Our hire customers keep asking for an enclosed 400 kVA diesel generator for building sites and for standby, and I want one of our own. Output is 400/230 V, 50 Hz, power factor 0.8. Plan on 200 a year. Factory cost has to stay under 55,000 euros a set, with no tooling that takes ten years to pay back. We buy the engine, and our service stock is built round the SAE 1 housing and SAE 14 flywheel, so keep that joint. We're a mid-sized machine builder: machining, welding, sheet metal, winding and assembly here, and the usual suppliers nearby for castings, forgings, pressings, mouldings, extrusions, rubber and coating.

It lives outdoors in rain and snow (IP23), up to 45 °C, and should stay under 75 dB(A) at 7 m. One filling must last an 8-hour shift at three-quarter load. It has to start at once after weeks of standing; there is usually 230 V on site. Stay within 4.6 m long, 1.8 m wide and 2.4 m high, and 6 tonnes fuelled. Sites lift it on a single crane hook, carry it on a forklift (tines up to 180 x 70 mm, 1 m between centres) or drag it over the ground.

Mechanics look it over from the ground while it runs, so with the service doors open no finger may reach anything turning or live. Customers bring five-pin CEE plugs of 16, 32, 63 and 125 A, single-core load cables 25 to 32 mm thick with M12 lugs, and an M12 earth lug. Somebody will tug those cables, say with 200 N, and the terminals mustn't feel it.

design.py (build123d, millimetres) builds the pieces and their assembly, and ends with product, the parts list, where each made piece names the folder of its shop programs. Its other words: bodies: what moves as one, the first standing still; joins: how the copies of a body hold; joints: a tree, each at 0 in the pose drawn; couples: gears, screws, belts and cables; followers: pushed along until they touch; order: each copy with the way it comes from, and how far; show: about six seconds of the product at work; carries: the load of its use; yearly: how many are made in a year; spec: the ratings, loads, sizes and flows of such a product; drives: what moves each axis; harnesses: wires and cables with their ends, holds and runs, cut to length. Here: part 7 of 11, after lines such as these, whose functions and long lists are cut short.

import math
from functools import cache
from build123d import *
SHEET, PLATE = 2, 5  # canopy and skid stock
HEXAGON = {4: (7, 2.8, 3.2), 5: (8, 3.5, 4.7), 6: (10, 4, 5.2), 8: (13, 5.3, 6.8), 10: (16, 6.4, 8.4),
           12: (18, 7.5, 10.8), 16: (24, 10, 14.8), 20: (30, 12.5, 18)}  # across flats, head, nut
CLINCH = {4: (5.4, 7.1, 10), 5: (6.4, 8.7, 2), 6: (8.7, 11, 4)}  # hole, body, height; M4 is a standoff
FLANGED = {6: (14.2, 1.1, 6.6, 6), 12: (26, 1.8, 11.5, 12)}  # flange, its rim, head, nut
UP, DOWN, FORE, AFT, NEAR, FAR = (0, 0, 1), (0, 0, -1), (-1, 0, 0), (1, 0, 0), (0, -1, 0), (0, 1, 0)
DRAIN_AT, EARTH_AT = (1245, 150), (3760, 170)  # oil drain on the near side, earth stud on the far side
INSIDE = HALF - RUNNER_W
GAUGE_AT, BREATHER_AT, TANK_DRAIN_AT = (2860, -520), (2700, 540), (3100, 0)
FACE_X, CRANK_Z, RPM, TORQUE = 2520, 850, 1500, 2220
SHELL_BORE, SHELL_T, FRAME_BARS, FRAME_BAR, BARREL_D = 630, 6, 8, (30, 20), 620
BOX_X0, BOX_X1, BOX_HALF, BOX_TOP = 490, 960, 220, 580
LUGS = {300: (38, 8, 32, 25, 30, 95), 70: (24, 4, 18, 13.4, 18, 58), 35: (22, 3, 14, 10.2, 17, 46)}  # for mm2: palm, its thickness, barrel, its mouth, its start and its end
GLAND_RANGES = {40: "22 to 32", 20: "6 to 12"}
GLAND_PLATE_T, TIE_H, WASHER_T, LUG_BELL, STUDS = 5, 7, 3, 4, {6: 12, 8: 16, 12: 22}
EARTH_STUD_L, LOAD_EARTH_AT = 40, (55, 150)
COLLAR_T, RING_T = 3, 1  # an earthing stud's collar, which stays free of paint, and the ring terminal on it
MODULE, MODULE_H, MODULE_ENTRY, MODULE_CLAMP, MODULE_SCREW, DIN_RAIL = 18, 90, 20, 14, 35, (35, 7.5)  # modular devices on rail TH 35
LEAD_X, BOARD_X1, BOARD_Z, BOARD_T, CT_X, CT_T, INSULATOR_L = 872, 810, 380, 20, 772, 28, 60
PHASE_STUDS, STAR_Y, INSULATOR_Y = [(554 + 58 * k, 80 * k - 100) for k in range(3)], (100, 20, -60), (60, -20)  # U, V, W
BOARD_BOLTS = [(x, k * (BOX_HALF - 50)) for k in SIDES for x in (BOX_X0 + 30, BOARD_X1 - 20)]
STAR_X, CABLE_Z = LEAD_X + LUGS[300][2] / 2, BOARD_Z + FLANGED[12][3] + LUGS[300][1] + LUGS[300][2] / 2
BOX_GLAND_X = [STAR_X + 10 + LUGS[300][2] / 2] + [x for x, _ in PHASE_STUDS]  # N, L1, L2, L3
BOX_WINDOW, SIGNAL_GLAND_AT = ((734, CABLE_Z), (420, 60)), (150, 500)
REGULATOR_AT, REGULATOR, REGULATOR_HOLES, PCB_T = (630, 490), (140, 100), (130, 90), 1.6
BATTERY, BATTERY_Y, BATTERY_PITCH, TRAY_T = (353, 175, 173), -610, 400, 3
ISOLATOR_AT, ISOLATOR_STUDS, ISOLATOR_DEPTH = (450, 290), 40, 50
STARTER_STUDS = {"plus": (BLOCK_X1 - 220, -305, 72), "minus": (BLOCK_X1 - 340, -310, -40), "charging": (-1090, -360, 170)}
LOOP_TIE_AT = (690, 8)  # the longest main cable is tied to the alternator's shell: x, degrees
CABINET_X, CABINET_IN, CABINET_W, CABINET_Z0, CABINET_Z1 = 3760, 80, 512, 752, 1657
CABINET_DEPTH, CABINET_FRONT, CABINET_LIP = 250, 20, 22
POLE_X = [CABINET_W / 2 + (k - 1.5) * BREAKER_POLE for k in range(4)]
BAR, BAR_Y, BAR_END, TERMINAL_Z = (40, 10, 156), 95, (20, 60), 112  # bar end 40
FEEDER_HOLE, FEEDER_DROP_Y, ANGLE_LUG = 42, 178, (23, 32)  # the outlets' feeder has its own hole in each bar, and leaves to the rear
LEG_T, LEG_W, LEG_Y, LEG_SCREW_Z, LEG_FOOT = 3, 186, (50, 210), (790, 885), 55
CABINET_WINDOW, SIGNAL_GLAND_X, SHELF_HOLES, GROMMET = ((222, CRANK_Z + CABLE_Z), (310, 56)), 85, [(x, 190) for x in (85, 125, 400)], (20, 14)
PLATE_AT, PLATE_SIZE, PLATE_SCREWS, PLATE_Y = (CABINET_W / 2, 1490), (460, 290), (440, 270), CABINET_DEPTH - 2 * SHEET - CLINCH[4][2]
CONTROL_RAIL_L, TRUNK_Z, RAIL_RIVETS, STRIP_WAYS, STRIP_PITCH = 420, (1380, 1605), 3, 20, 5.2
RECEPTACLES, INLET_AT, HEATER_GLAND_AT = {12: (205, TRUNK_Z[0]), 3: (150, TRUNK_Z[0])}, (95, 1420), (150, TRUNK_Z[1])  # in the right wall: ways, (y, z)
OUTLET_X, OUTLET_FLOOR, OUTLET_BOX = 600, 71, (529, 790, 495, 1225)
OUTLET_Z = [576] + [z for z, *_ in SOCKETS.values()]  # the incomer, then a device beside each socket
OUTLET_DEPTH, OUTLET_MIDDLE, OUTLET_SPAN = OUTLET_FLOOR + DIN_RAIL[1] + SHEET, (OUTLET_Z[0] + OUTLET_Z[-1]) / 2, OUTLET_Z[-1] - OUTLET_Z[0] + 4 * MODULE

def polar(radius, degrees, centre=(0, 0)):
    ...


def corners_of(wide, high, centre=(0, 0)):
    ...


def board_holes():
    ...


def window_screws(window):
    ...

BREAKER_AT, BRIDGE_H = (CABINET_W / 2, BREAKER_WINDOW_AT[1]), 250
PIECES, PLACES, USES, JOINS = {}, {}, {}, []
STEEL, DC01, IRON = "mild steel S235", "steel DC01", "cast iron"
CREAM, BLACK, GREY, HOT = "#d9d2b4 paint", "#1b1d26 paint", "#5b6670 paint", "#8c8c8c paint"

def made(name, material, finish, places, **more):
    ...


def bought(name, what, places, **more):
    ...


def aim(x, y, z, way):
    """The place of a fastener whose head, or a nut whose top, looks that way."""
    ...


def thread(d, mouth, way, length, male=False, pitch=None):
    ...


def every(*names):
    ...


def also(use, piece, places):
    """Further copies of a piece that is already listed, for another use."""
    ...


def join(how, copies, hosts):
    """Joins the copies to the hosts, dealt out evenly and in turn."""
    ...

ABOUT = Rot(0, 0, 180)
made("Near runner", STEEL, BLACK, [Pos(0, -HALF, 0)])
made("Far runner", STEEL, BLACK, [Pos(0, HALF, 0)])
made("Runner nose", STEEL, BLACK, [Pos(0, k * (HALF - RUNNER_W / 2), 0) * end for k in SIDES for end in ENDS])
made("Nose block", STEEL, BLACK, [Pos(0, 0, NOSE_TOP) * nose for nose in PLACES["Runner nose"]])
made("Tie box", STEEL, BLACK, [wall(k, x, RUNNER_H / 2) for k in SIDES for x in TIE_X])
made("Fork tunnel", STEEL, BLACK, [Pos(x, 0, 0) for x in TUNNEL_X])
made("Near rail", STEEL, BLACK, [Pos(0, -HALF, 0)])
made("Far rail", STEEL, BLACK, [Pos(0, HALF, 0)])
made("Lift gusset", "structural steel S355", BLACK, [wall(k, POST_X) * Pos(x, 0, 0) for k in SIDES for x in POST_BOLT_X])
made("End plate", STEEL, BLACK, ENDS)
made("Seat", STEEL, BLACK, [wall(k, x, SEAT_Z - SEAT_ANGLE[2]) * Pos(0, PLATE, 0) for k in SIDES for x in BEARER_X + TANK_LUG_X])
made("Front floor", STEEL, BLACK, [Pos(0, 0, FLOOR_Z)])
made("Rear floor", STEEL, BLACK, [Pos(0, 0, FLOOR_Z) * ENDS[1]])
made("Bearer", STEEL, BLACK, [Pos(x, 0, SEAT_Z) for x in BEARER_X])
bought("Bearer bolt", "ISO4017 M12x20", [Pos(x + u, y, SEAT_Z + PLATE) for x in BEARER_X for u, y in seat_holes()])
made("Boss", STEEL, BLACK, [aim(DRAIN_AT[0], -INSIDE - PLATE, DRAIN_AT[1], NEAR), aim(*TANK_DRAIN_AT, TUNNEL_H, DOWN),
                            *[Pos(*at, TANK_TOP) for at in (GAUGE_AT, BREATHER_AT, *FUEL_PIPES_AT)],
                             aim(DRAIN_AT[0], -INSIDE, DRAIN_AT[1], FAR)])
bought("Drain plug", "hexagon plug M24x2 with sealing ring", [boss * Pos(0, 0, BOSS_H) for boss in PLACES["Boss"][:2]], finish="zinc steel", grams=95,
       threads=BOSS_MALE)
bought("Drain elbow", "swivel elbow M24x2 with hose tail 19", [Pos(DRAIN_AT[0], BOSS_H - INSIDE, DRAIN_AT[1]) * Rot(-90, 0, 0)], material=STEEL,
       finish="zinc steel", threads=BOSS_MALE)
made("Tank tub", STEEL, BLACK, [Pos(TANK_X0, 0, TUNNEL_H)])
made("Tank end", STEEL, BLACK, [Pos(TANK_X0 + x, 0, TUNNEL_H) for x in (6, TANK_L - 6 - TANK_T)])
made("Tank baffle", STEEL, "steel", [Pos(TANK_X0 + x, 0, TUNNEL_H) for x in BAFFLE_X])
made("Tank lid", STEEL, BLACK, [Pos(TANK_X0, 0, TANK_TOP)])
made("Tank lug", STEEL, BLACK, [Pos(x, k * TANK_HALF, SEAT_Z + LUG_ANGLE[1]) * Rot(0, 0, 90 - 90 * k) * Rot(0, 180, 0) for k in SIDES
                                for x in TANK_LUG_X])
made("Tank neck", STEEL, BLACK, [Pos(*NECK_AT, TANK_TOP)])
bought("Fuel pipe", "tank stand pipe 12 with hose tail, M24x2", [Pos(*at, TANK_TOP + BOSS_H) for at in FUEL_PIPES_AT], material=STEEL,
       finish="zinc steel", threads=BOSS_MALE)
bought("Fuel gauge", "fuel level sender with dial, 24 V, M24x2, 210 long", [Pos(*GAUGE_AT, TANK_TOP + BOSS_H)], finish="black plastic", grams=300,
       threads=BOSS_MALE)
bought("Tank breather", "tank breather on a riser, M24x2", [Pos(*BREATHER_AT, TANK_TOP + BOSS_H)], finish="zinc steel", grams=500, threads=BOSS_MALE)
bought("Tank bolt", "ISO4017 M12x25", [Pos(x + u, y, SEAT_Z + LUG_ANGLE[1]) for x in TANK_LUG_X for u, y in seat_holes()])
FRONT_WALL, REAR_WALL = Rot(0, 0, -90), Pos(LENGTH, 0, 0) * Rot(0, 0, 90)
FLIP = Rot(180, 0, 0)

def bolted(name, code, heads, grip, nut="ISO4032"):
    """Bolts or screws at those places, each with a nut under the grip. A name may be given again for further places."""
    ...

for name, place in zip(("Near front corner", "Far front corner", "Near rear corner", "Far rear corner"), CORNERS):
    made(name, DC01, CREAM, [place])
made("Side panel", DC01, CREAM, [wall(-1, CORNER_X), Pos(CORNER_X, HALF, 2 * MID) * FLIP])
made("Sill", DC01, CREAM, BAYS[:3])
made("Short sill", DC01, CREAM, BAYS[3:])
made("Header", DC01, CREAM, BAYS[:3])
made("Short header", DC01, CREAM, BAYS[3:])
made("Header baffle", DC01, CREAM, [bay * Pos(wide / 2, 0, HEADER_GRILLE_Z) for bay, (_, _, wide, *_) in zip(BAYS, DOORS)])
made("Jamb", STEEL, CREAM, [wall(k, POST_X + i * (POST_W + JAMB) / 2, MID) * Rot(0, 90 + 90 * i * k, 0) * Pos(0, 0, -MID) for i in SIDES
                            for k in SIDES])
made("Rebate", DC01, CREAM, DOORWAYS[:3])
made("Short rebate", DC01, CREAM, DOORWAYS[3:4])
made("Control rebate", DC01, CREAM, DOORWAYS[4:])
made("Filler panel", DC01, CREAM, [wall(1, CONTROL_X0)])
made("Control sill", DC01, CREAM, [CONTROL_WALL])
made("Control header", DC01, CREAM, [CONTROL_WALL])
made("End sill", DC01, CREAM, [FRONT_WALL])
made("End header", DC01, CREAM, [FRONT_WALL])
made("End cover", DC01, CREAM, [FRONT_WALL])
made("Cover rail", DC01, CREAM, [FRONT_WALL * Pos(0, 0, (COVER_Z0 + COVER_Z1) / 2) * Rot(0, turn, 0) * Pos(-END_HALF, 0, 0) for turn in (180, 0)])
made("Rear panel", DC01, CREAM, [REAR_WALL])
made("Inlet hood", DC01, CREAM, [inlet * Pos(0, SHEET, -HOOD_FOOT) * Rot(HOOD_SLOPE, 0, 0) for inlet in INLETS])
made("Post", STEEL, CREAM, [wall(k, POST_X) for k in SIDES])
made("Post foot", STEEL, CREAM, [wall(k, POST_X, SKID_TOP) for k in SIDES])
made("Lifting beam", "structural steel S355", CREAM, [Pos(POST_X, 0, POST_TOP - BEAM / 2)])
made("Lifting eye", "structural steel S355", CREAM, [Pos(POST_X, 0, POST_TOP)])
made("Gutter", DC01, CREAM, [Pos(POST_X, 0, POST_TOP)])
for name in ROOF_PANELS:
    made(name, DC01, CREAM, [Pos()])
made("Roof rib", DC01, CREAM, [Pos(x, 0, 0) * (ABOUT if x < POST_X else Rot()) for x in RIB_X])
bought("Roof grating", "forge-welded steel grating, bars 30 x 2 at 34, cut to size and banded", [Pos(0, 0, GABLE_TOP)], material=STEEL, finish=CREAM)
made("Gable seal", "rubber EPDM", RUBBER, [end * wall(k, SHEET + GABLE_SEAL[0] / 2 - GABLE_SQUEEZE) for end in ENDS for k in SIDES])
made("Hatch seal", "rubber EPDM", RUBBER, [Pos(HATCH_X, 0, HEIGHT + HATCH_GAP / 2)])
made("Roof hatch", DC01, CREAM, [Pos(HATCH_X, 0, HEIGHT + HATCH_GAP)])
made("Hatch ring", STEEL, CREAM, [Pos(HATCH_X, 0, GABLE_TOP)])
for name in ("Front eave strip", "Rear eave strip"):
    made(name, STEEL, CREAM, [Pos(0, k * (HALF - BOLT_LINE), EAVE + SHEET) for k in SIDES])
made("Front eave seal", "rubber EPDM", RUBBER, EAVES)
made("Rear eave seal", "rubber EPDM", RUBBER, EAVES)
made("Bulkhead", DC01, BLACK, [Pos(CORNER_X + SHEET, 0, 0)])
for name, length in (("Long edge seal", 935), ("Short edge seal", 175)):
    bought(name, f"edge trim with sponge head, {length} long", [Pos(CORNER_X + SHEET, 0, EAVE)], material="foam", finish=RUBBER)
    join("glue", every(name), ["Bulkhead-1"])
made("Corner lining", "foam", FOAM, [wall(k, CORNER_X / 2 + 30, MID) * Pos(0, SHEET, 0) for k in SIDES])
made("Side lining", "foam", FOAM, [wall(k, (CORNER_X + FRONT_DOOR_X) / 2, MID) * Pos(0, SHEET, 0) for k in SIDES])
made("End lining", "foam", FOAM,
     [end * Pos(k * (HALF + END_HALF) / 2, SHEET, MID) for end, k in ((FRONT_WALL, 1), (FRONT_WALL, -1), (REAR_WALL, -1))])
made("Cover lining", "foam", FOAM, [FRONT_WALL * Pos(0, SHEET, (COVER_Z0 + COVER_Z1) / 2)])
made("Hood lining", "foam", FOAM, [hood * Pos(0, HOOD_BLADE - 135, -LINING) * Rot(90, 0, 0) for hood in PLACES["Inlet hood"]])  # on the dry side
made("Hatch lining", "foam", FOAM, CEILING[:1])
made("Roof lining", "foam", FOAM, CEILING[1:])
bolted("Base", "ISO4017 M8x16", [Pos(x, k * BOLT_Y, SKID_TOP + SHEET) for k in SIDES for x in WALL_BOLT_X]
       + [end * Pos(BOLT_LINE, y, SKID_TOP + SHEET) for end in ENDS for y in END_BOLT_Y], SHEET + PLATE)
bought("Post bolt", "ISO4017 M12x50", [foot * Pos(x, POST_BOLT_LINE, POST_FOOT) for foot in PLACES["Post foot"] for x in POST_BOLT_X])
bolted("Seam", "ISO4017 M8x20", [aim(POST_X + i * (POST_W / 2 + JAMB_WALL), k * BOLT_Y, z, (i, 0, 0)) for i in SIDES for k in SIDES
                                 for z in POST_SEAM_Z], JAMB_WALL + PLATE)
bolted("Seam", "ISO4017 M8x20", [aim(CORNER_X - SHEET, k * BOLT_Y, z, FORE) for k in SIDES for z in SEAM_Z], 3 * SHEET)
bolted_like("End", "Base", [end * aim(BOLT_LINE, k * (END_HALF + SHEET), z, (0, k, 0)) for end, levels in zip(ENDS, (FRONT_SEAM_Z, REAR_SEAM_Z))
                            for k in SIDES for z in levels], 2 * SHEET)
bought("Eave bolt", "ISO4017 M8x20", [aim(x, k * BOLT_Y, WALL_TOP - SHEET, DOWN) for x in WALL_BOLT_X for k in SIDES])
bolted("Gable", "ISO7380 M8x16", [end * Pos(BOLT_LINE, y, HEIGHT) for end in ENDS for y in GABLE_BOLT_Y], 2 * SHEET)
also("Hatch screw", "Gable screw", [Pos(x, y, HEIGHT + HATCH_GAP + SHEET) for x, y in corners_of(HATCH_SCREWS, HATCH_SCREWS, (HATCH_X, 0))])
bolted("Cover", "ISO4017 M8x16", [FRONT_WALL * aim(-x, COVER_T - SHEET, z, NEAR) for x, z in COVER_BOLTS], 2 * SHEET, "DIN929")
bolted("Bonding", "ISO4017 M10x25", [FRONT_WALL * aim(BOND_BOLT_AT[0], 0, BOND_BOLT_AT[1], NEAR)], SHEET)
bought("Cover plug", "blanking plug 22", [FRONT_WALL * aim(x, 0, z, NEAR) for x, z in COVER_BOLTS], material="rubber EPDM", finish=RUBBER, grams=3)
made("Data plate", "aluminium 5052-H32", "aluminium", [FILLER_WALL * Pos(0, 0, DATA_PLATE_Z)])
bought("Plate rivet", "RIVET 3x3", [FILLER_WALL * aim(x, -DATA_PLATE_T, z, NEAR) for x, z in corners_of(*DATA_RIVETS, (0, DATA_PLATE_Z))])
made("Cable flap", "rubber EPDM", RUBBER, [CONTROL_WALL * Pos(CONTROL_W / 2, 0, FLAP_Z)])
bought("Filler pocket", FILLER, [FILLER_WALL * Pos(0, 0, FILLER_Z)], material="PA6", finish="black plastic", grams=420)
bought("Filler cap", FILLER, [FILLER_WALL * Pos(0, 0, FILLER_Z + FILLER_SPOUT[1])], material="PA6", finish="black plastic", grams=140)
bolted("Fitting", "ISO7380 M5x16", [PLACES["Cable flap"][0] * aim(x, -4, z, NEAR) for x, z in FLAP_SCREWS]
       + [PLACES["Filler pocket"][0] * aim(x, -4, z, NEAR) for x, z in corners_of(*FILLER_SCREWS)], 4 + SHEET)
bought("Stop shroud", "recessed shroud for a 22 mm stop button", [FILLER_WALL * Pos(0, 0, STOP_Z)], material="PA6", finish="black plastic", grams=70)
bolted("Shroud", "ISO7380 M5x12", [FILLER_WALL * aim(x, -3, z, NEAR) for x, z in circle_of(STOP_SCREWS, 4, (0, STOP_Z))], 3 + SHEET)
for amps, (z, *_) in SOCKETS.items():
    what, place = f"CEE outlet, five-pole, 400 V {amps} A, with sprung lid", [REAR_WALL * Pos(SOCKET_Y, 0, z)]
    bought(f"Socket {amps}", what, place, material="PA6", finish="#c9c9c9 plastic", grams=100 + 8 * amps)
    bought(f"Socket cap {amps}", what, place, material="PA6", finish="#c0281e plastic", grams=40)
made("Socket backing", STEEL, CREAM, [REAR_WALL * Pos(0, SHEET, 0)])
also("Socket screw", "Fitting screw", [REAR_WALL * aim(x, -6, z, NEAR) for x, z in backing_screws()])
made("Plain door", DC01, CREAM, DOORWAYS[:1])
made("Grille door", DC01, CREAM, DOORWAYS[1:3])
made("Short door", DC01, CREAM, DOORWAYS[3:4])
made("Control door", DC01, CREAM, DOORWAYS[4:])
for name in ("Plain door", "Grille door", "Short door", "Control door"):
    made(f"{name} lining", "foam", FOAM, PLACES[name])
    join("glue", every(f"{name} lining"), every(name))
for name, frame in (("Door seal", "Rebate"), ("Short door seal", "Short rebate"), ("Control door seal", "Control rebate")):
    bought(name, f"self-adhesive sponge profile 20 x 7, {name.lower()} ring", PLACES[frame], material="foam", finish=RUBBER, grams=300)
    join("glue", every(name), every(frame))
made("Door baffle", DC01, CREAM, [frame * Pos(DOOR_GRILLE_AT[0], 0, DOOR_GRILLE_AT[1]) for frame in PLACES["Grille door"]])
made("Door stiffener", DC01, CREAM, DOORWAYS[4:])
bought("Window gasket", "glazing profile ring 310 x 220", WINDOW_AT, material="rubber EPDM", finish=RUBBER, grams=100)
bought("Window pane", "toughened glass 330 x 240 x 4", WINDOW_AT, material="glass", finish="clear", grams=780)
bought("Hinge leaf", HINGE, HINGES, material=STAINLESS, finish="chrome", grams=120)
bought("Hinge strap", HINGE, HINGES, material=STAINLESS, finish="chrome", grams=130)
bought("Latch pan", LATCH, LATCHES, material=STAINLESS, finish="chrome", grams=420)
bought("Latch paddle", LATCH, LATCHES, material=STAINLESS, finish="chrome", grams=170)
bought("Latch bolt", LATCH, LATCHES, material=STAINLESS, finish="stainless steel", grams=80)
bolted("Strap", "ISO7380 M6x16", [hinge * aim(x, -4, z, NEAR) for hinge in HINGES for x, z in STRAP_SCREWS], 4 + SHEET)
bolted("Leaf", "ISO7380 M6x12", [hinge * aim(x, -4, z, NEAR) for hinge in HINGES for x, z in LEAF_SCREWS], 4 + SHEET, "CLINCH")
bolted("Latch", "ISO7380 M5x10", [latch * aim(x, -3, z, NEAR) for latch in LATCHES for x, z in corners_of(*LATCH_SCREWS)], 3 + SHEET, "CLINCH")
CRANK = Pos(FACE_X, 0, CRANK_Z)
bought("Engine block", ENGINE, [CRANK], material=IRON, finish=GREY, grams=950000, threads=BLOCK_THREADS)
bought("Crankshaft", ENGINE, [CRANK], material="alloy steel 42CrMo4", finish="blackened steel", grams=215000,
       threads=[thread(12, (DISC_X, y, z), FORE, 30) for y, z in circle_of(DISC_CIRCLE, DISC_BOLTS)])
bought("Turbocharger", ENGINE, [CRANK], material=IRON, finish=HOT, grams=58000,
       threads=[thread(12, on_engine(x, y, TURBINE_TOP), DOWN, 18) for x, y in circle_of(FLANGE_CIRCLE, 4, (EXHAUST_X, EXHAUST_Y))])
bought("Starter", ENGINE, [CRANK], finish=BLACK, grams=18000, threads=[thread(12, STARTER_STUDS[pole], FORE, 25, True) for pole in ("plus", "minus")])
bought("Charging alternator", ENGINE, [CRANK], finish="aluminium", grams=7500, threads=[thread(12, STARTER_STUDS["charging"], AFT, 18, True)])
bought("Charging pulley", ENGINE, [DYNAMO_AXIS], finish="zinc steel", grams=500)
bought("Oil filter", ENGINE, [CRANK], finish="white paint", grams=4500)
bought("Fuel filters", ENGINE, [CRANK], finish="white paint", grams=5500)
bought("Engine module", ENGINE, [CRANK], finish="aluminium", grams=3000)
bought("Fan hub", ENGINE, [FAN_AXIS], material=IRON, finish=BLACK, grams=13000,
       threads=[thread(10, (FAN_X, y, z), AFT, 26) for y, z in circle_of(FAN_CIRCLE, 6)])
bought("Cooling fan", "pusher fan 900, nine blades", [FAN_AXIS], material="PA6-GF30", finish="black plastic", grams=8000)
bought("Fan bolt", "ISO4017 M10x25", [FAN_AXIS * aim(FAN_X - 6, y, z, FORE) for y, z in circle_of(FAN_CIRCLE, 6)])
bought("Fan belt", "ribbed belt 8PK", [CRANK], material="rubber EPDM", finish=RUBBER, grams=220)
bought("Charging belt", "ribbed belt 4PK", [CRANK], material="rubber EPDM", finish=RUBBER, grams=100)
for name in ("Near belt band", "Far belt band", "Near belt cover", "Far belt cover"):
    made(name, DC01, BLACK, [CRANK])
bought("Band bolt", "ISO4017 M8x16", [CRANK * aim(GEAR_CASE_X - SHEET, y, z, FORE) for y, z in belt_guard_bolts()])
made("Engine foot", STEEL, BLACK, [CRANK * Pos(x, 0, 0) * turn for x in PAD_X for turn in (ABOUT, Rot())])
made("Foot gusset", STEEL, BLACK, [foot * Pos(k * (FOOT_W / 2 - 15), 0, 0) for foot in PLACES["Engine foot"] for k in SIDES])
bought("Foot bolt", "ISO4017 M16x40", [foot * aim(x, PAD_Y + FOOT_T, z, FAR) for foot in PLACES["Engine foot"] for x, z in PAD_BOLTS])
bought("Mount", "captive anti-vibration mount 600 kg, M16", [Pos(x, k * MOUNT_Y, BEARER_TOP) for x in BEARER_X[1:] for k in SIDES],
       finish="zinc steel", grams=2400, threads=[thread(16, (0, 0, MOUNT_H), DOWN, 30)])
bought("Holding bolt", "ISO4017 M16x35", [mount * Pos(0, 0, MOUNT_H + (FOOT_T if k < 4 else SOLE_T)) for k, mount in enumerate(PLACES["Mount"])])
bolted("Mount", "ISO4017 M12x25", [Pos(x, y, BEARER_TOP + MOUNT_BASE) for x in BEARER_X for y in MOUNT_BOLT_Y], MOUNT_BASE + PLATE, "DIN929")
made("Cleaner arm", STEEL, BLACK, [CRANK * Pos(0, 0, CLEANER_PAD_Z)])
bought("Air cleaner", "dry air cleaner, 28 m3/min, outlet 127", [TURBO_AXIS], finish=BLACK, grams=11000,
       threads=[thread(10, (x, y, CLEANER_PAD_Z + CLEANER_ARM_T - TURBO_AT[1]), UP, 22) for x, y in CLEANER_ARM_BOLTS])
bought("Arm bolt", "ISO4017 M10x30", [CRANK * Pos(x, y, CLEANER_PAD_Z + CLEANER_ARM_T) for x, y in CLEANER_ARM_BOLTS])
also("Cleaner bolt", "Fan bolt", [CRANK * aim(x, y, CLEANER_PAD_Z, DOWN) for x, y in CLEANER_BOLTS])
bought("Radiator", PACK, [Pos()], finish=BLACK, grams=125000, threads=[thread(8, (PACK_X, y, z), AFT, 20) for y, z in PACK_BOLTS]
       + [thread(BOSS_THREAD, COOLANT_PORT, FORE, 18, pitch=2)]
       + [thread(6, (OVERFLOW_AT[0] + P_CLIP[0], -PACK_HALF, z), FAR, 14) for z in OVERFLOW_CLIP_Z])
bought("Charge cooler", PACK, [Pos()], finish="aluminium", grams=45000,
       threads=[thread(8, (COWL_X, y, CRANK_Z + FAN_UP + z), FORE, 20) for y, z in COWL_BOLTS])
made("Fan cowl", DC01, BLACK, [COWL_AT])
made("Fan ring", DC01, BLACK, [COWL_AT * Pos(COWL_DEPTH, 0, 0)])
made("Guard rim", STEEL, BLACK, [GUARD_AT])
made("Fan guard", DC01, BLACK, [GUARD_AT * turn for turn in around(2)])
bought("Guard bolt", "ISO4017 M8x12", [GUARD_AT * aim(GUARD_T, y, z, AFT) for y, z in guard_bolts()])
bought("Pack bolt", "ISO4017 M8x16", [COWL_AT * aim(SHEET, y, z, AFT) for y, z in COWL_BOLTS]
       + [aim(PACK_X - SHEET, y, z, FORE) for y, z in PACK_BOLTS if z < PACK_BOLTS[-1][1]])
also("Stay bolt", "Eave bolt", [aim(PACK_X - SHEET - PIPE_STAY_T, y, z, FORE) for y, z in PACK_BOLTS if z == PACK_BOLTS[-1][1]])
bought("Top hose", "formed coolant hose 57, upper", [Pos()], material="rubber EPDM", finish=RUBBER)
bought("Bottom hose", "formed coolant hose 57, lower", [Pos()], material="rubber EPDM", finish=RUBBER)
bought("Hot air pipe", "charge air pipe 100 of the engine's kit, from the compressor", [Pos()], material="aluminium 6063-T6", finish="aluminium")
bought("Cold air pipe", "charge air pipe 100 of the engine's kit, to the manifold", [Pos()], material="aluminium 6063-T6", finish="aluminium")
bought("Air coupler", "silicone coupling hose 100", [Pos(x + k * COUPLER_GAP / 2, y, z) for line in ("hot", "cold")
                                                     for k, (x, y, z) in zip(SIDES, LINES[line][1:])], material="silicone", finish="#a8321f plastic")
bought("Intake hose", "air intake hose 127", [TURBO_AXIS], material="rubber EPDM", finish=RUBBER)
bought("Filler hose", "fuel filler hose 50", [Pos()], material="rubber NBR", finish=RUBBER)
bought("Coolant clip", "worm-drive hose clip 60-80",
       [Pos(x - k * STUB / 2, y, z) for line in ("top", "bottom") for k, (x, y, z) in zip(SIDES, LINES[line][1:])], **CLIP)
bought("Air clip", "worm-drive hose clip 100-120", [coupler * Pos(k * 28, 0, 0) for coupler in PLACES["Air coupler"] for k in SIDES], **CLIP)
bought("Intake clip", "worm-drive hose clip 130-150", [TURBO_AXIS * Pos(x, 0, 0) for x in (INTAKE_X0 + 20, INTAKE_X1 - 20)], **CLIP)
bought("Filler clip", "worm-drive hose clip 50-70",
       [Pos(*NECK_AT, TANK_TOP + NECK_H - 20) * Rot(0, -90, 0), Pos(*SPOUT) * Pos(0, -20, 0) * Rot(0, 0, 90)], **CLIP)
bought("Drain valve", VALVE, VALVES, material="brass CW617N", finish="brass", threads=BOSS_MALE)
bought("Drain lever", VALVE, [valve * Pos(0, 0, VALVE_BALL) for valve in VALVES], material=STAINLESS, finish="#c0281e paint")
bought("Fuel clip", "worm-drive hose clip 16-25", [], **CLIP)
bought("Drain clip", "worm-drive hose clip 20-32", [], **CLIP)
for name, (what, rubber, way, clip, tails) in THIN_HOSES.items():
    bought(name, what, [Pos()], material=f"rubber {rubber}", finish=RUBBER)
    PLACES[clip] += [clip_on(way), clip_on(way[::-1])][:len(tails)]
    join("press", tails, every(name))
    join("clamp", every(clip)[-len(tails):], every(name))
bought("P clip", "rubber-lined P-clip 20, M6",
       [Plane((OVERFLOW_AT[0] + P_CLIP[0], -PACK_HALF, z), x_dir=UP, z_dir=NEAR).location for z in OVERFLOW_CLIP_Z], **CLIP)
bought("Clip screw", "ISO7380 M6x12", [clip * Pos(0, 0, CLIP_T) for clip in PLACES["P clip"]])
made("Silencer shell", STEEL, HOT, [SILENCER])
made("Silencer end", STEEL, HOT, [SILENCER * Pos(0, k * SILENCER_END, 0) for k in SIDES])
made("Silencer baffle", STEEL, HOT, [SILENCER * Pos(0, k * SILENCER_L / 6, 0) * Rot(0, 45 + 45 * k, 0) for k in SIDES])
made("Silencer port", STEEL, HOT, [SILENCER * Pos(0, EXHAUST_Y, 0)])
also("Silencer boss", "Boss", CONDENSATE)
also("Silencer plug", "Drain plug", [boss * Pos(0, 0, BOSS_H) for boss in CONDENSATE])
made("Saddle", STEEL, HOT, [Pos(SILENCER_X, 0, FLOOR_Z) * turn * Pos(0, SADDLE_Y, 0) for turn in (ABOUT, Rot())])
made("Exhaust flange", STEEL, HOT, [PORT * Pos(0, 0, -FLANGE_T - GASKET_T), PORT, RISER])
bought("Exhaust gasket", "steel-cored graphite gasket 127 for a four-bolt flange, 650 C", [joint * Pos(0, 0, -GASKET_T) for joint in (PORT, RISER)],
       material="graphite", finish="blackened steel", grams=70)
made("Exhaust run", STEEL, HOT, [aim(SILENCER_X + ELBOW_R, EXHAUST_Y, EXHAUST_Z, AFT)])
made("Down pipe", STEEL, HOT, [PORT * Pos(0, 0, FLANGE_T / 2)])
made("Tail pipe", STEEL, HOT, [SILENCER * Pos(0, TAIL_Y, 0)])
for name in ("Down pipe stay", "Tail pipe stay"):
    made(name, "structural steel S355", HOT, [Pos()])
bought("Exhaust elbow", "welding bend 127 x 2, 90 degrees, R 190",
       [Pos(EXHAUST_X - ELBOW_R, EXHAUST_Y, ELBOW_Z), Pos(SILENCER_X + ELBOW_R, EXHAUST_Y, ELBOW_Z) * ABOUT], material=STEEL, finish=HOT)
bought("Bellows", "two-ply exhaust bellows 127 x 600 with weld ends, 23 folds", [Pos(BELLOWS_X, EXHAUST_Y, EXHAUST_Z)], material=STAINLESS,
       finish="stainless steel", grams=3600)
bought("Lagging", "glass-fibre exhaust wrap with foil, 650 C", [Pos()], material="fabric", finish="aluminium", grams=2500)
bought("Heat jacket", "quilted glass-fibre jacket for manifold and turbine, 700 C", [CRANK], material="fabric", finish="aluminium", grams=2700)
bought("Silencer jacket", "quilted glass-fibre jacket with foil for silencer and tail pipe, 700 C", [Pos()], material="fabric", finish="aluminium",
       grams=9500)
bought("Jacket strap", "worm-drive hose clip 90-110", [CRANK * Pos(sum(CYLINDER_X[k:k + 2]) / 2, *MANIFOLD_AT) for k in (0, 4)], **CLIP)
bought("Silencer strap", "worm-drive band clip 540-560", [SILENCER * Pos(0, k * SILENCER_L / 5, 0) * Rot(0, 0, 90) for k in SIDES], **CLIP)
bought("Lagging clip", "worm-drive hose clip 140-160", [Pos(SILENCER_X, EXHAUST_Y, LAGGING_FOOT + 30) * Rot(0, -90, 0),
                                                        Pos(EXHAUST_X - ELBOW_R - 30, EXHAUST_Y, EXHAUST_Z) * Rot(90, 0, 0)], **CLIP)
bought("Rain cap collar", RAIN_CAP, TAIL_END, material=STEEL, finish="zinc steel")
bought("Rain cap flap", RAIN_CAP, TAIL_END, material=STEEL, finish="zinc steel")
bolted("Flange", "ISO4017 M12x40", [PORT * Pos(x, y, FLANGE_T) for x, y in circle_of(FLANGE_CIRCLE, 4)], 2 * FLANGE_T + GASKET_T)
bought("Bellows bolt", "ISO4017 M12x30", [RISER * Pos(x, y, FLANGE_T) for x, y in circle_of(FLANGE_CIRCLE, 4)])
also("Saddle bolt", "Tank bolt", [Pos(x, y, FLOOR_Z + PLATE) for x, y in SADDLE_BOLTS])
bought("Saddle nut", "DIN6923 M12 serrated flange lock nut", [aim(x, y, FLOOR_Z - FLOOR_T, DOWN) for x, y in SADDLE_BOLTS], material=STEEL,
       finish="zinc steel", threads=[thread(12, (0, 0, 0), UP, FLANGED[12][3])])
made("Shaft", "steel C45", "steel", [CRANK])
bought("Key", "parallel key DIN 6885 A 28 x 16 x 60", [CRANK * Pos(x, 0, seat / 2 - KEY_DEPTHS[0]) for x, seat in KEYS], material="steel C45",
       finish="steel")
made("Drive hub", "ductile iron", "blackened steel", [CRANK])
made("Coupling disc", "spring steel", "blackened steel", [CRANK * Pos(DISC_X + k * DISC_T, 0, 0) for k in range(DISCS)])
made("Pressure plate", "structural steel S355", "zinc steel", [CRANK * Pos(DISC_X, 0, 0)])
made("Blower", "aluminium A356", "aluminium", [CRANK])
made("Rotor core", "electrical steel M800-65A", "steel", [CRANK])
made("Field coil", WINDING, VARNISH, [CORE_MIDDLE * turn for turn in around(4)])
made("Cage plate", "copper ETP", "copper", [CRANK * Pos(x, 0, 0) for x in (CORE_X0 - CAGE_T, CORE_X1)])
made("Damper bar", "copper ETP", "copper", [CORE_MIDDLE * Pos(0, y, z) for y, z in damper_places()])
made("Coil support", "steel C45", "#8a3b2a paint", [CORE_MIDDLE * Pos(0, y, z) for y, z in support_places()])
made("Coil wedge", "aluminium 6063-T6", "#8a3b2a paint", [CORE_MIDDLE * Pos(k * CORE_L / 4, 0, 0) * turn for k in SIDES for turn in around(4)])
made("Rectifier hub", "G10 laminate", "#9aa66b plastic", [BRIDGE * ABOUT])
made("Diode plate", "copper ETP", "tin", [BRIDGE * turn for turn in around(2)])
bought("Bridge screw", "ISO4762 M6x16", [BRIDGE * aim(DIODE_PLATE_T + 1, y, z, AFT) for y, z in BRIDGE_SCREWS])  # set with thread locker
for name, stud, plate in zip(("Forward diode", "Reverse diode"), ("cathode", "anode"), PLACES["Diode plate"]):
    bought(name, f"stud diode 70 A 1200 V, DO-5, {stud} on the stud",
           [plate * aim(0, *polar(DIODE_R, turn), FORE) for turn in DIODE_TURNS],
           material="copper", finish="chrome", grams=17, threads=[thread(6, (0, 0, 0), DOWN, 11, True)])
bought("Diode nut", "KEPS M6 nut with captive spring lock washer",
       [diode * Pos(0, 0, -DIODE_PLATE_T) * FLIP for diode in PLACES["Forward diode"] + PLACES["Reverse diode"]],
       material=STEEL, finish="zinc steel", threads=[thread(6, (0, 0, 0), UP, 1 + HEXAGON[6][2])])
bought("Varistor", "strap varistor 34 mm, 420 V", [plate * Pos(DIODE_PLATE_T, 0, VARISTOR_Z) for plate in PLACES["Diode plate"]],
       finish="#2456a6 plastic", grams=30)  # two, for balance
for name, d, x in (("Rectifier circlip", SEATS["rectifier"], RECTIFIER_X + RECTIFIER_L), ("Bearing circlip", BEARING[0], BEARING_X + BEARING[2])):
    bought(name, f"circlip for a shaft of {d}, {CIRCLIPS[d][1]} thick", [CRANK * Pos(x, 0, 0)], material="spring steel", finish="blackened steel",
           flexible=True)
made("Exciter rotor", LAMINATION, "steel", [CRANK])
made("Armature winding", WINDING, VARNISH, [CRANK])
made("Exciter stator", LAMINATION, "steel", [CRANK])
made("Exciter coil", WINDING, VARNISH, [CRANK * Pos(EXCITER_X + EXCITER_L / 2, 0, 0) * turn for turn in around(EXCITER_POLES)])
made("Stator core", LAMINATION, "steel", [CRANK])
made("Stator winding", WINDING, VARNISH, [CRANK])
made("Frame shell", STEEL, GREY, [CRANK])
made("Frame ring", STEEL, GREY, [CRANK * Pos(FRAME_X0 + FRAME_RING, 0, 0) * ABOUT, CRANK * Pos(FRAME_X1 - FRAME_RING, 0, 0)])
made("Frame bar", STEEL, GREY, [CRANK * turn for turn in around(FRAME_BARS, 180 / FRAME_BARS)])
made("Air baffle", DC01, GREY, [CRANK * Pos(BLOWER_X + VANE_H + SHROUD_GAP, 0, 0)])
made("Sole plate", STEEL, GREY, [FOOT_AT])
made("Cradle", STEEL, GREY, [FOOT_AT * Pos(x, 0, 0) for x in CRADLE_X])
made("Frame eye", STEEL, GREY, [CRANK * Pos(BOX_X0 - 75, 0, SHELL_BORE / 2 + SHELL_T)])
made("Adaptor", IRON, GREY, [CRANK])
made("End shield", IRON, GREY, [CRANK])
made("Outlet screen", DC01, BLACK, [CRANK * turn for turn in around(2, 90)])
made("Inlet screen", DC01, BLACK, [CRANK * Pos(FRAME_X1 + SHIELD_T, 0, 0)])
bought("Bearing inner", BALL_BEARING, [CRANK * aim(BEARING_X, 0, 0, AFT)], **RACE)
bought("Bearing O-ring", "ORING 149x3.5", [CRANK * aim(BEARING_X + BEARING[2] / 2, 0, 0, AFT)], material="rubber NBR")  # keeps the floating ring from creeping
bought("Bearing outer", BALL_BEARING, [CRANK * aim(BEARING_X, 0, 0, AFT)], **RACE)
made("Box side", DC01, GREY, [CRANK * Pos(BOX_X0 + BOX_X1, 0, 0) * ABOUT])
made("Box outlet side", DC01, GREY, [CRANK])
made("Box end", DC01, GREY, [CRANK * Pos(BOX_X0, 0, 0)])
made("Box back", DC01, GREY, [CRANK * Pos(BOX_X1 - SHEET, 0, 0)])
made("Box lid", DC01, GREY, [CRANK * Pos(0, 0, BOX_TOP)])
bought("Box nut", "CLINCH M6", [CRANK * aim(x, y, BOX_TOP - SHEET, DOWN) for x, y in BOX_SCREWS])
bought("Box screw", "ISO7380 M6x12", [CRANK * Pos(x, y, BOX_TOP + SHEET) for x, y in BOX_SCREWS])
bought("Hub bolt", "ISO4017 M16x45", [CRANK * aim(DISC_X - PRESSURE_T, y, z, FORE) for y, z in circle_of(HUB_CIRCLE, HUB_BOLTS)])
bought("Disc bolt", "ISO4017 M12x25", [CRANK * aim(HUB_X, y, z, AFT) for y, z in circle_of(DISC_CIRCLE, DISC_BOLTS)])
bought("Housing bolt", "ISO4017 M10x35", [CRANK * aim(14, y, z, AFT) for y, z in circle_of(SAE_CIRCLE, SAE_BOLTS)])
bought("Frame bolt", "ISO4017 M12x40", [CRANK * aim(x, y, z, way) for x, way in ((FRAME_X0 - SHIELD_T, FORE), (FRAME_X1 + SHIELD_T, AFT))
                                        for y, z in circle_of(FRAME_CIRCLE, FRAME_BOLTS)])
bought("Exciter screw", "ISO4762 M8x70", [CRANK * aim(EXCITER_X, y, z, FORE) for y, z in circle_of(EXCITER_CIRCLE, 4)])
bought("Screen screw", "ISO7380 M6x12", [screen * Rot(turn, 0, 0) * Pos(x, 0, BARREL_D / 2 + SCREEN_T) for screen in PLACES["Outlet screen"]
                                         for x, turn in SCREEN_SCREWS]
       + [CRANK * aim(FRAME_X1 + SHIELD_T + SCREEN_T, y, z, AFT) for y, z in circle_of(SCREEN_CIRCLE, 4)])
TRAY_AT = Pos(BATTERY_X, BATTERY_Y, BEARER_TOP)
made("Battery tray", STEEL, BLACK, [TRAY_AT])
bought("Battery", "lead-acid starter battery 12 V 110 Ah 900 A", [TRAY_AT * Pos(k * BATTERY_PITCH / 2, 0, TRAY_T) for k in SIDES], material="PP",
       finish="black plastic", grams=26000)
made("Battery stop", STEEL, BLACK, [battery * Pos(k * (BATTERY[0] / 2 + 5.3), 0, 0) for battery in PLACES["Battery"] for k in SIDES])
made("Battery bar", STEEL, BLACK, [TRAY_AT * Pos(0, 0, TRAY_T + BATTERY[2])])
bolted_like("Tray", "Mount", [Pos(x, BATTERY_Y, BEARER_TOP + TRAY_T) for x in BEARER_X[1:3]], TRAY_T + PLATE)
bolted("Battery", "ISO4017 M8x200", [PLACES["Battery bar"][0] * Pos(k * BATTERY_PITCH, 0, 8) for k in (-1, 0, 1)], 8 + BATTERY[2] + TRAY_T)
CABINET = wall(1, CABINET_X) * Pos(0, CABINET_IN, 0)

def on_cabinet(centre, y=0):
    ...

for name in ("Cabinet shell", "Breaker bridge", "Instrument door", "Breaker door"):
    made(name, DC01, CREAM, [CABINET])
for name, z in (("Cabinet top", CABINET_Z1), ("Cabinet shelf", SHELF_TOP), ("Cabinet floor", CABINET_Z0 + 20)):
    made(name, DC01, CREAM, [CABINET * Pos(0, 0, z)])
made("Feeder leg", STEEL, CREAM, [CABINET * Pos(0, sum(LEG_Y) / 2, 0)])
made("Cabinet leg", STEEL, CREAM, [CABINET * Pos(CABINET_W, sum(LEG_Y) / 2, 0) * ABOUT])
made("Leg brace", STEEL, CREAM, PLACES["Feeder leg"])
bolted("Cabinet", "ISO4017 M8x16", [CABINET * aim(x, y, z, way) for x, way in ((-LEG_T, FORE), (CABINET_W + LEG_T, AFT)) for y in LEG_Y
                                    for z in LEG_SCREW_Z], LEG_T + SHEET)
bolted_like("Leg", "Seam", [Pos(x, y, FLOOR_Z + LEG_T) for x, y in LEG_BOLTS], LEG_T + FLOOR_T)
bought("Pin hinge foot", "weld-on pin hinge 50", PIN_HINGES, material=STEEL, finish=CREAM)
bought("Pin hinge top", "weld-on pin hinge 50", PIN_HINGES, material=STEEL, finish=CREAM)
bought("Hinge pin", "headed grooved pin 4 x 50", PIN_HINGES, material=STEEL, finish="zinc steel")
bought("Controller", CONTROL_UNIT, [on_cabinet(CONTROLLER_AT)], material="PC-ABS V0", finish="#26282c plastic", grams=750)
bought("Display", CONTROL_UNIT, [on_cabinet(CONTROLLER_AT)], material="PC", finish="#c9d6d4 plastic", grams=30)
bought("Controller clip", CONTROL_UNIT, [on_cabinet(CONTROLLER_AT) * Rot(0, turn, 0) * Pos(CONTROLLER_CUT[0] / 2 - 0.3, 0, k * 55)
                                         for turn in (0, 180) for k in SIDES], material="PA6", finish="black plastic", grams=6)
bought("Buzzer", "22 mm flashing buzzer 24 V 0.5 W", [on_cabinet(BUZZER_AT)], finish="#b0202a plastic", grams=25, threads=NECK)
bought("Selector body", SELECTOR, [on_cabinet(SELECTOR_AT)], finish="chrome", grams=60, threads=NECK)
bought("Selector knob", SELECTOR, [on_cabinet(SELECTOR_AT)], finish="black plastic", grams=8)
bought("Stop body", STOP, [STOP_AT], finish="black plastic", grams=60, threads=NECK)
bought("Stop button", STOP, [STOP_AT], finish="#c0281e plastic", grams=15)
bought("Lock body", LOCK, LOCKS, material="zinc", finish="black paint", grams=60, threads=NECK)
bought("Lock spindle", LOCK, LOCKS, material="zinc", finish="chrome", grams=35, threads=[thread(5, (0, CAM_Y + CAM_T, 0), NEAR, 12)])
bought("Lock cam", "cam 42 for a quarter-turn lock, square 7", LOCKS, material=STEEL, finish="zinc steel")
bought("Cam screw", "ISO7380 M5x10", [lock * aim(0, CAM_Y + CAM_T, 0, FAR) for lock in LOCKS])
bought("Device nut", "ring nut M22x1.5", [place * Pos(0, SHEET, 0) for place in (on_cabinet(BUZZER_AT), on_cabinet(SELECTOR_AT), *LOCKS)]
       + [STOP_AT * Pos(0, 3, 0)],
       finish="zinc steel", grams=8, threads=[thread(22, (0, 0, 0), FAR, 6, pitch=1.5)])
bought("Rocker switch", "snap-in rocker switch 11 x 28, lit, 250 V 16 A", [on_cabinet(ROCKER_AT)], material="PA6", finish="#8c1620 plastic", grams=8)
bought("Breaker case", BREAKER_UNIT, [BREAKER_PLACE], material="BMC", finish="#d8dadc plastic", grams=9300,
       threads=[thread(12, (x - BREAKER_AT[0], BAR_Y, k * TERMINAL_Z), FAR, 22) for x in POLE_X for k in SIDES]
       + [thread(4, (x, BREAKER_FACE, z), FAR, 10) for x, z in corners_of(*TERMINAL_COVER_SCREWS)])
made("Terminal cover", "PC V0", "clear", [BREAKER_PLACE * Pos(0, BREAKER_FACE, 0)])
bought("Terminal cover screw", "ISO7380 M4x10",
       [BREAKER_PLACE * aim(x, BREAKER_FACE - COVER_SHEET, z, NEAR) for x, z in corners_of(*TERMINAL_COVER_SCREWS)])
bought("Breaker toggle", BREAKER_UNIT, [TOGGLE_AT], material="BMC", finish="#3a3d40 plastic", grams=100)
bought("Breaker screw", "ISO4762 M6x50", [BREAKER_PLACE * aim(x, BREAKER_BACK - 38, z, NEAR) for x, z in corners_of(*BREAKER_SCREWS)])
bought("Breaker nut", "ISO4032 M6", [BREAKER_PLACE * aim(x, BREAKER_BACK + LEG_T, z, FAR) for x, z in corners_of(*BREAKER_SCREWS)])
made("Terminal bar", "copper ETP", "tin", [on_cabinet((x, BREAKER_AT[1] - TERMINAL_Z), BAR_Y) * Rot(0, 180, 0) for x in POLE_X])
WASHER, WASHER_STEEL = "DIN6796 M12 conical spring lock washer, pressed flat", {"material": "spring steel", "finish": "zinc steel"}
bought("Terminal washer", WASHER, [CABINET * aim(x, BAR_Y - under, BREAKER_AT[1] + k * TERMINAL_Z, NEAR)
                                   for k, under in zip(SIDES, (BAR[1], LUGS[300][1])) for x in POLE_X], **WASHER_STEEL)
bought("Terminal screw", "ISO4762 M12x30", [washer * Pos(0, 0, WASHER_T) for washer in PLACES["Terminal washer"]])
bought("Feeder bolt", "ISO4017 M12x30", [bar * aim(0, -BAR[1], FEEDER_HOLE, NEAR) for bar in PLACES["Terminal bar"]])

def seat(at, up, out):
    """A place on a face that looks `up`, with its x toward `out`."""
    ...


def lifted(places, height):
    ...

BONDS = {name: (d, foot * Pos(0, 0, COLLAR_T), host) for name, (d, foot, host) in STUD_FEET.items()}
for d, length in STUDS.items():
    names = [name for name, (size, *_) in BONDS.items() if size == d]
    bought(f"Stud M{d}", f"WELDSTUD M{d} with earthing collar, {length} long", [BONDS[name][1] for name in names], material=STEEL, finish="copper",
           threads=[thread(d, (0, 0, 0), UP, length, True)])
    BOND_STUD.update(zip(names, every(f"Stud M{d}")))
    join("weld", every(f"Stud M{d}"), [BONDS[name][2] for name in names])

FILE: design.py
for d in (6, 8):
    bought(f"Stud nut M{d}", f"KEPS M{d} earthing nut with captive toothed lock washer",
           [stud * Rot(0, 0, 30) for stud in lifted(PLACES[f"Stud M{d}"], RING_T)],
           material=STEEL, finish="zinc steel", threads=[thread(d, (0, 0, 0), UP, 1 + HEXAGON[d][2])])

# Stud M12 on the skid for the site's earth lug, and under the cabinet for the load cable's protective conductor
bought("Earth stud", f"WELDSTUD M12 with earthing collar, {EARTH_STUD_L} long",
       [aim(EARTH_AT[0], INSIDE + PLATE + COLLAR_T, EARTH_AT[1], FAR), PLACES["Cabinet floor"][0] * aim(*LOAD_EARTH_AT, -SHEET - COLLAR_T, DOWN)],
       material=STEEL, finish="copper", threads=[thread(12, (0, 0, 0), UP, EARTH_STUD_L, True)])
also("Earth nut", "Saddle nut", PLACES["Earth stud"])
join("weld", every("Earth stud"), every("Far runner", "Cabinet floor"))

# Cable lugs, by their size
STARTER_PLUS, STARTER_MINUS = (CRANK * seat(STARTER_STUDS[pole], FORE, NEAR) for pole in ("plus", "minus"))
ISOLATOR, POLES = TRAY_AT * Pos(ISOLATOR_AT[0], -BATTERY[1] / 2 - 0.3, ISOLATOR_AT[1]), ("N", "L1", "L2", "L3")
PHASES = [CRANK * Pos(x, y, BOARD_Z + FLANGED[12][3]) for x, y in PHASE_STUDS]
STAR_BACKS = [CRANK * seat((STAR_X + BAR[1], y, CABLE_Z), AFT, out) for y, out in zip(STAR_Y, (FAR, UP, NEAR))]
LUG_PLACES = {300: {**dict(zip(("U1", "V1", "W1"), PHASES)),
                    **{f"{phase}2": CRANK * seat((STAR_X, y, CABLE_Z), FORE, DOWN) for phase, y in zip("UVW", STAR_Y)},
                    **{f"box {pole}": place
                       for pole, place in zip(POLES, STAR_BACKS[:1] + [stud * Rot(0, 0, 90) for stud in lifted(PHASES, LUGS[300][1])])},
                    **{f"breaker {pole}": CABINET * seat((x, BAR_Y, BREAKER_AT[1] + TERMINAL_Z), NEAR, UP) for pole, x in zip(POLES, POLE_X)}},
              70: {"star": STAR_BACKS[2], **{name: place for name, (d, place, _) in BONDS.items() if d == 12},
                   "starter plus": STARTER_PLUS * Pos(0, 0, 2), "starter minus": STARTER_MINUS,
                   **{name: ISOLATOR * seat((k * ISOLATOR_STUDS / 2, ISOLATOR_DEPTH, 0), FAR, out)
                      for name, k, out in (("isolator in", 1, AFT), ("isolator out", -1, UP))}},
              35: {"dynamo": CRANK * seat(STARTER_STUDS["charging"], AFT, DOWN), "charge": STARTER_PLUS * Pos(0, 0, 2 + LUGS[70][1]) * Rot(0, 0, 90)}}
FEEDER_LUGS = {f"feeder {pole}": bar * seat((0, 0, FEEDER_HOLE), FAR, (-1, 0, 1)) for pole, bar in zip(POLES, PLACES["Terminal bar"])}
bought("Angle lug", "tubular cable lug 35 mm2 for M12, bent 90 degrees", list(FEEDER_LUGS.values()), material="copper", finish="tin")  # lug M12
LUG_COPY = dict(zip(FEEDER_LUGS, every("Angle lug")))
for size, places in LUG_PLACES.items():
    bought(f"Lug {size}", f"tubular cable lug {size} mm2 for M12, narrow palm", list(places.values()), material="copper", finish="tin")  # lug M12
    LUG_COPY.update(zip(places, every(f"Lug {size}")))
UNDER_NUTS = {name: place * Pos(0, 0, LUGS[size][1]) for size, places in LUG_PLACES.items() for name, place in places.items()
              if name.startswith("box") or size < 300 and name != "starter plus"} | {"star point": STAR_BACKS[1]}
UNDER_NUTS |= dict(zip(FEEDER_LUGS, lifted(PLACES["Angle lug"], LUGS[35][1])))
bought("Lug washer", WASHER, list(UNDER_NUTS.values()), **WASHER_STEEL)
bought("Lug nut", "ISO4032 M12", [washer * Rot(0, 0, 30) for washer in lifted(PLACES["Lug washer"], WASHER_T)])

# Tie mounts: place, with x along the bundle, and the piece that each is welded to
SHELL_R = SHELL_BORE / 2 + SHELL_T
TIES = {**{name: (CRANK * seat((x, *polar(SHELL_R, turn)), (0, *polar(1, turn)), AFT), "Frame shell-1")
           for name, x, turn in (("near shell", 290, 135), ("far shell", 290, 25), ("loop", *LOOP_TIE_AT))},
        "low shell": (CRANK * seat((GAUGE_AT[0] - FACE_X, -SHELL_R, 0), NEAR, DOWN), "Frame shell-1"),
        **{name: (CRANK * seat((BOX_X0, y, 520), FORE, NEAR), "Box end-1") for name, y in (("box far", 150), ("box near", -100))},
        "box corner": (CRANK * seat((BOX_X0 + 12, BOX_HALF, 330), FAR, UP), "Box outlet side-1"),
        **{name: (CRANK * seat((770, SHEET - BOX_HALF, REGULATOR_AT[1] + z), FAR, AFT), "Box side-1")
           for name, z in (("sensing", 35), ("field", 0), ("auxiliary", -35))},
        "box back": (CRANK * seat((BOX_X1 - SHEET, -125, 370), FORE, DOWN), "Box back-1"),
        **{f"plate {k}": (CABINET * seat((x, PLATE_Y, TRUNK_Z[k // 5]), NEAR, FORE), "Mounting plate-1")
           for k, x in enumerate((430, 330, 235, 60, 60), 1)},
        **{f"wall {k}": (CABINET * seat((SHEET, 150, z), AFT, NEAR), "Cabinet shell-1") for k, z in enumerate(TRUNK_Z, 1)},
        "right wall": (CABINET * seat((CABINET_W - SHEET, 110, 1190), FORE, UP), "Cabinet shell-1"),
        **{f"door {k}": (CABINET * seat((x, SHEET, TRUNK_Z[k // 3]), FAR, AFT), "Instrument door-1") for k, x in enumerate((110, 380, 110), 1)}}
bought("Tie mount", "weld-on mount for a cable tie", [place * Rot(0, 0, 90) for place, _ in TIES.values()], material=STEEL, finish="steel")
join("weld", every("Tie mount"), [host for _, host in TIES.values()])

# Terminal box
BOX_PLATE, CABINET_PLATE = CRANK * Pos(0, BOX_HALF, 0), CABINET * Pos(0, CABINET_DEPTH, 0)
REGULATOR_PLACE, PLATE_PLACE = CRANK * seat((REGULATOR_AT[0], SHEET + CLINCH[4][2] - BOX_HALF, REGULATOR_AT[1]), FAR,
                                            AFT), on_cabinet(PLATE_AT, PLATE_Y)
made("Board bracket", STEEL, GREY, [CRANK * Pos((BOARD_BOLTS[0][0] + BOARD_BOLTS[1][0]) / 2, 0, 0) * turn for turn in (ABOUT, Rot())])
made("Terminal board", "GPO-3 laminate", "#9c2a22 plastic", [CRANK])
PLATED = {"material": STEEL, "finish": "zinc steel"}
bought("Board screw", "DIN6921 M6x30 flange bolt", [CRANK * Pos(x, y, BOARD_Z) for x, y in BOARD_BOLTS],
       threads=[thread(6, (0, 0, 0), DOWN, 30, True)], **PLATED)
bought("Board nut", "CLINCH M6", [CRANK * aim(x, y, BOARD_Z - BOARD_T - LEG_T, DOWN) for x, y in BOARD_BOLTS])
bought("Phase bolt", "DIN6921 M12x70 flange bolt", [CRANK * aim(x, y, BOARD_Z - BOARD_T, DOWN) for x, y in PHASE_STUDS],
       threads=[thread(12, (0, 0, 0), DOWN, 70, True)], **PLATED)
bought("Phase nut", "DIN6923 M12 flange nut", [CRANK * Pos(x, y, BOARD_Z) for x, y in PHASE_STUDS],
       threads=[thread(12, (0, 0, 0), UP, FLANGED[12][3])], **PLATED)
bought("Current transformer", "current transformer 600/5 A, 10 VA, class 1, window 40", [CRANK * Pos(CT_X, y, BOARD_Z) for _, y in PHASE_STUDS],
       material="PC", finish="#3a3d40 plastic", grams=350)
bought("Transformer screw", "ISO4762 M5x20", [CRANK * Pos(x, y, BOARD_Z + 4) for x, y in board_holes()[2][0]])
made("Star bar", "copper ETP", "tin", [CRANK * Pos(STAR_X, 0, CABLE_Z)])
bought("Star bolt", "ISO4017 M12x45", [CRANK * aim(STAR_X - LUGS[300][1], y, CABLE_Z, FORE) for y in STAR_Y])
bought("Insulator", "polyester standoff insulator 60, M8", [CRANK * Pos(STAR_X + BAR[1], y, CABLE_Z) for y in INSULATOR_Y], material="BMC",
       finish="#9c2a22 plastic",
       threads=[thread(8, (0, 0, 0), AFT, 14), thread(8, (INSULATOR_L, 0, 0), FORE, 14)])
bought("Bar screw", "ISO4762 M8x20", [CRANK * aim(STAR_X, y, CABLE_Z, FORE) for y in INSULATOR_Y])
bought("Insulator screw", "ISO7380 M8x12", [CRANK * aim(BOX_X1, y, CABLE_Z, AFT) for y in INSULATOR_Y])
made("Regulator", "FR4", "green", [REGULATOR_PLACE])
STANDOFFS = [REGULATOR_PLACE * Pos(x, y, 0) for x, y in corners_of(*REGULATOR_HOLES)], [PLATE_PLACE * aim(x, SHEET, z, NEAR)
                                                                                        for x, z in corners_of(*PLATE_SCREWS)]
bought("Standoff", "self-clinching standoff M4, 10 long", lifted(STANDOFFS[0] + STANDOFFS[1], -CLINCH[4][2]), material=STEEL, finish="zinc steel",
       threads=[thread(4, (0, 0, CLINCH[4][2]), DOWN, 12)])
bought("Standoff screw", "ISO7380 M4x10", lifted(STANDOFFS[0], PCB_T) + lifted(STANDOFFS[1], SHEET))
made("Box gland plate", "aluminium 5052-H32", "aluminium", [BOX_PLATE])
made("Cabinet gland plate", "aluminium 5052-H32", "aluminium", [CABINET_PLATE])
bolted("Gland plate", "ISO7380 M5x12",
       [plate * aim(x, GLAND_PLATE_T, z, FAR) for plate, window in ((BOX_PLATE, BOX_WINDOW), (CABINET_PLATE, CABINET_WINDOW))
        for x, z in window_screws(window)],
       GLAND_PLATE_T + SHEET, "CLINCH")
GLAND_PLACES = {40: [(plate * seat((x, GLAND_PLATE_T, window[0][1]), FAR, UP), GLAND_PLATE_T)
                     for plate, window, row in ((BOX_PLATE, BOX_WINDOW, BOX_GLAND_X), (CABINET_PLATE, CABINET_WINDOW, POLE_X)) for x in row],
                20: [(CRANK * aim(BOX_X1, *SIGNAL_GLAND_AT, AFT), SHEET),
                     (CABINET_PLATE * aim(SIGNAL_GLAND_X, GLAND_PLATE_T, CABINET_WINDOW[0][1], FAR), GLAND_PLATE_T),
                     (CABINET * aim(CABINET_W, *HEATER_GLAND_AT, AFT), SHEET)]}
for (size, places), name, nut in zip(GLAND_PLACES.items(), ("Large gland", "Small gland"), ("Large gland nut", "Gland nut")):
    bought(name, f"cable gland M{size}x1.5, clamping {GLAND_RANGES[size]}", [place for place, _ in places], material="PA6", finish="black plastic",
           threads=[thread(size, (0, 0, 0), DOWN, 10, True, 1.5)])
    bought(nut, f"lock nut M{size}x1.5", [place * Pos(0, 0, -wall_t) * FLIP for place, wall_t in places], material="PA6", finish="black plastic",
           threads=[thread(size, (0, 0, 0), UP, 5, pitch=1.5)])
join("weld", every("Board bracket"), every("Box side", "Box outlet side"))
join("press", every("Board nut"), every("Board bracket"))
join("press", every("Standoff"), every("Box side", "Cabinet shell"))
join("press", every("Gland plate nut"), every("Box outlet side", "Cabinet shell"))

# The cabinet's mounting plate, and the outlet box
CONTROL_RAIL, OUTLET_RAIL = PLATE_PLACE * Pos(0, -DIN_RAIL[1], 0), REAR_WALL * Pos(OUTLET_X, OUTLET_FLOOR, OUTLET_MIDDLE) * Rot(0, -90, 0)
DEVICE, OUTLET_PLACES = {"material": "PA6", "finish": "#d8dadc plastic"}, [OUTLET_RAIL * Pos(z - OUTLET_MIDDLE, 0, 0) for z in OUTLET_Z]
RAIL_DEVICES = {"Meter terminals": ("shorting terminal block for current transformers, 4 ways", 90),
                "Fuse holder": ("fuse holder 10 x 38, three poles and neutral, with 2 A fuses", 240),
                "Relay": ("relay module 24 V 16 A with free-wheel diode", 60),
                "Terminal strip": ("terminal strip 2.5 mm2, 20 ways, with jumper bars on 1 and 17-20, 2-4 and 16, 5 and 14-15, 6-13", 180),
                "Charger": ("battery charger 230 V to 24 V 5 A, 140 W, with output fuse", 600),
                "Mains breaker": ("residual-current circuit breaker, two-pole, C 10 A, 30 mA", 200),
                "Earth terminal": ("earth terminal 35 mm2, bonded by its rail", 80)}
OUTLET_DEVICES = {"Incomer": "circuit breaker, four-pole, C 125 A", "Outlet breaker 125": "residual-current switch, four-pole, 125 A, 100 mA",
                  **{f"Outlet breaker {amps}": f"residual-current circuit breaker, four-pole, C {amps} A, 30 mA" for amps in (63, 32, 16)}}
made("Mounting plate", "galvanised steel DX51D", "zinc steel", [PLATE_PLACE])
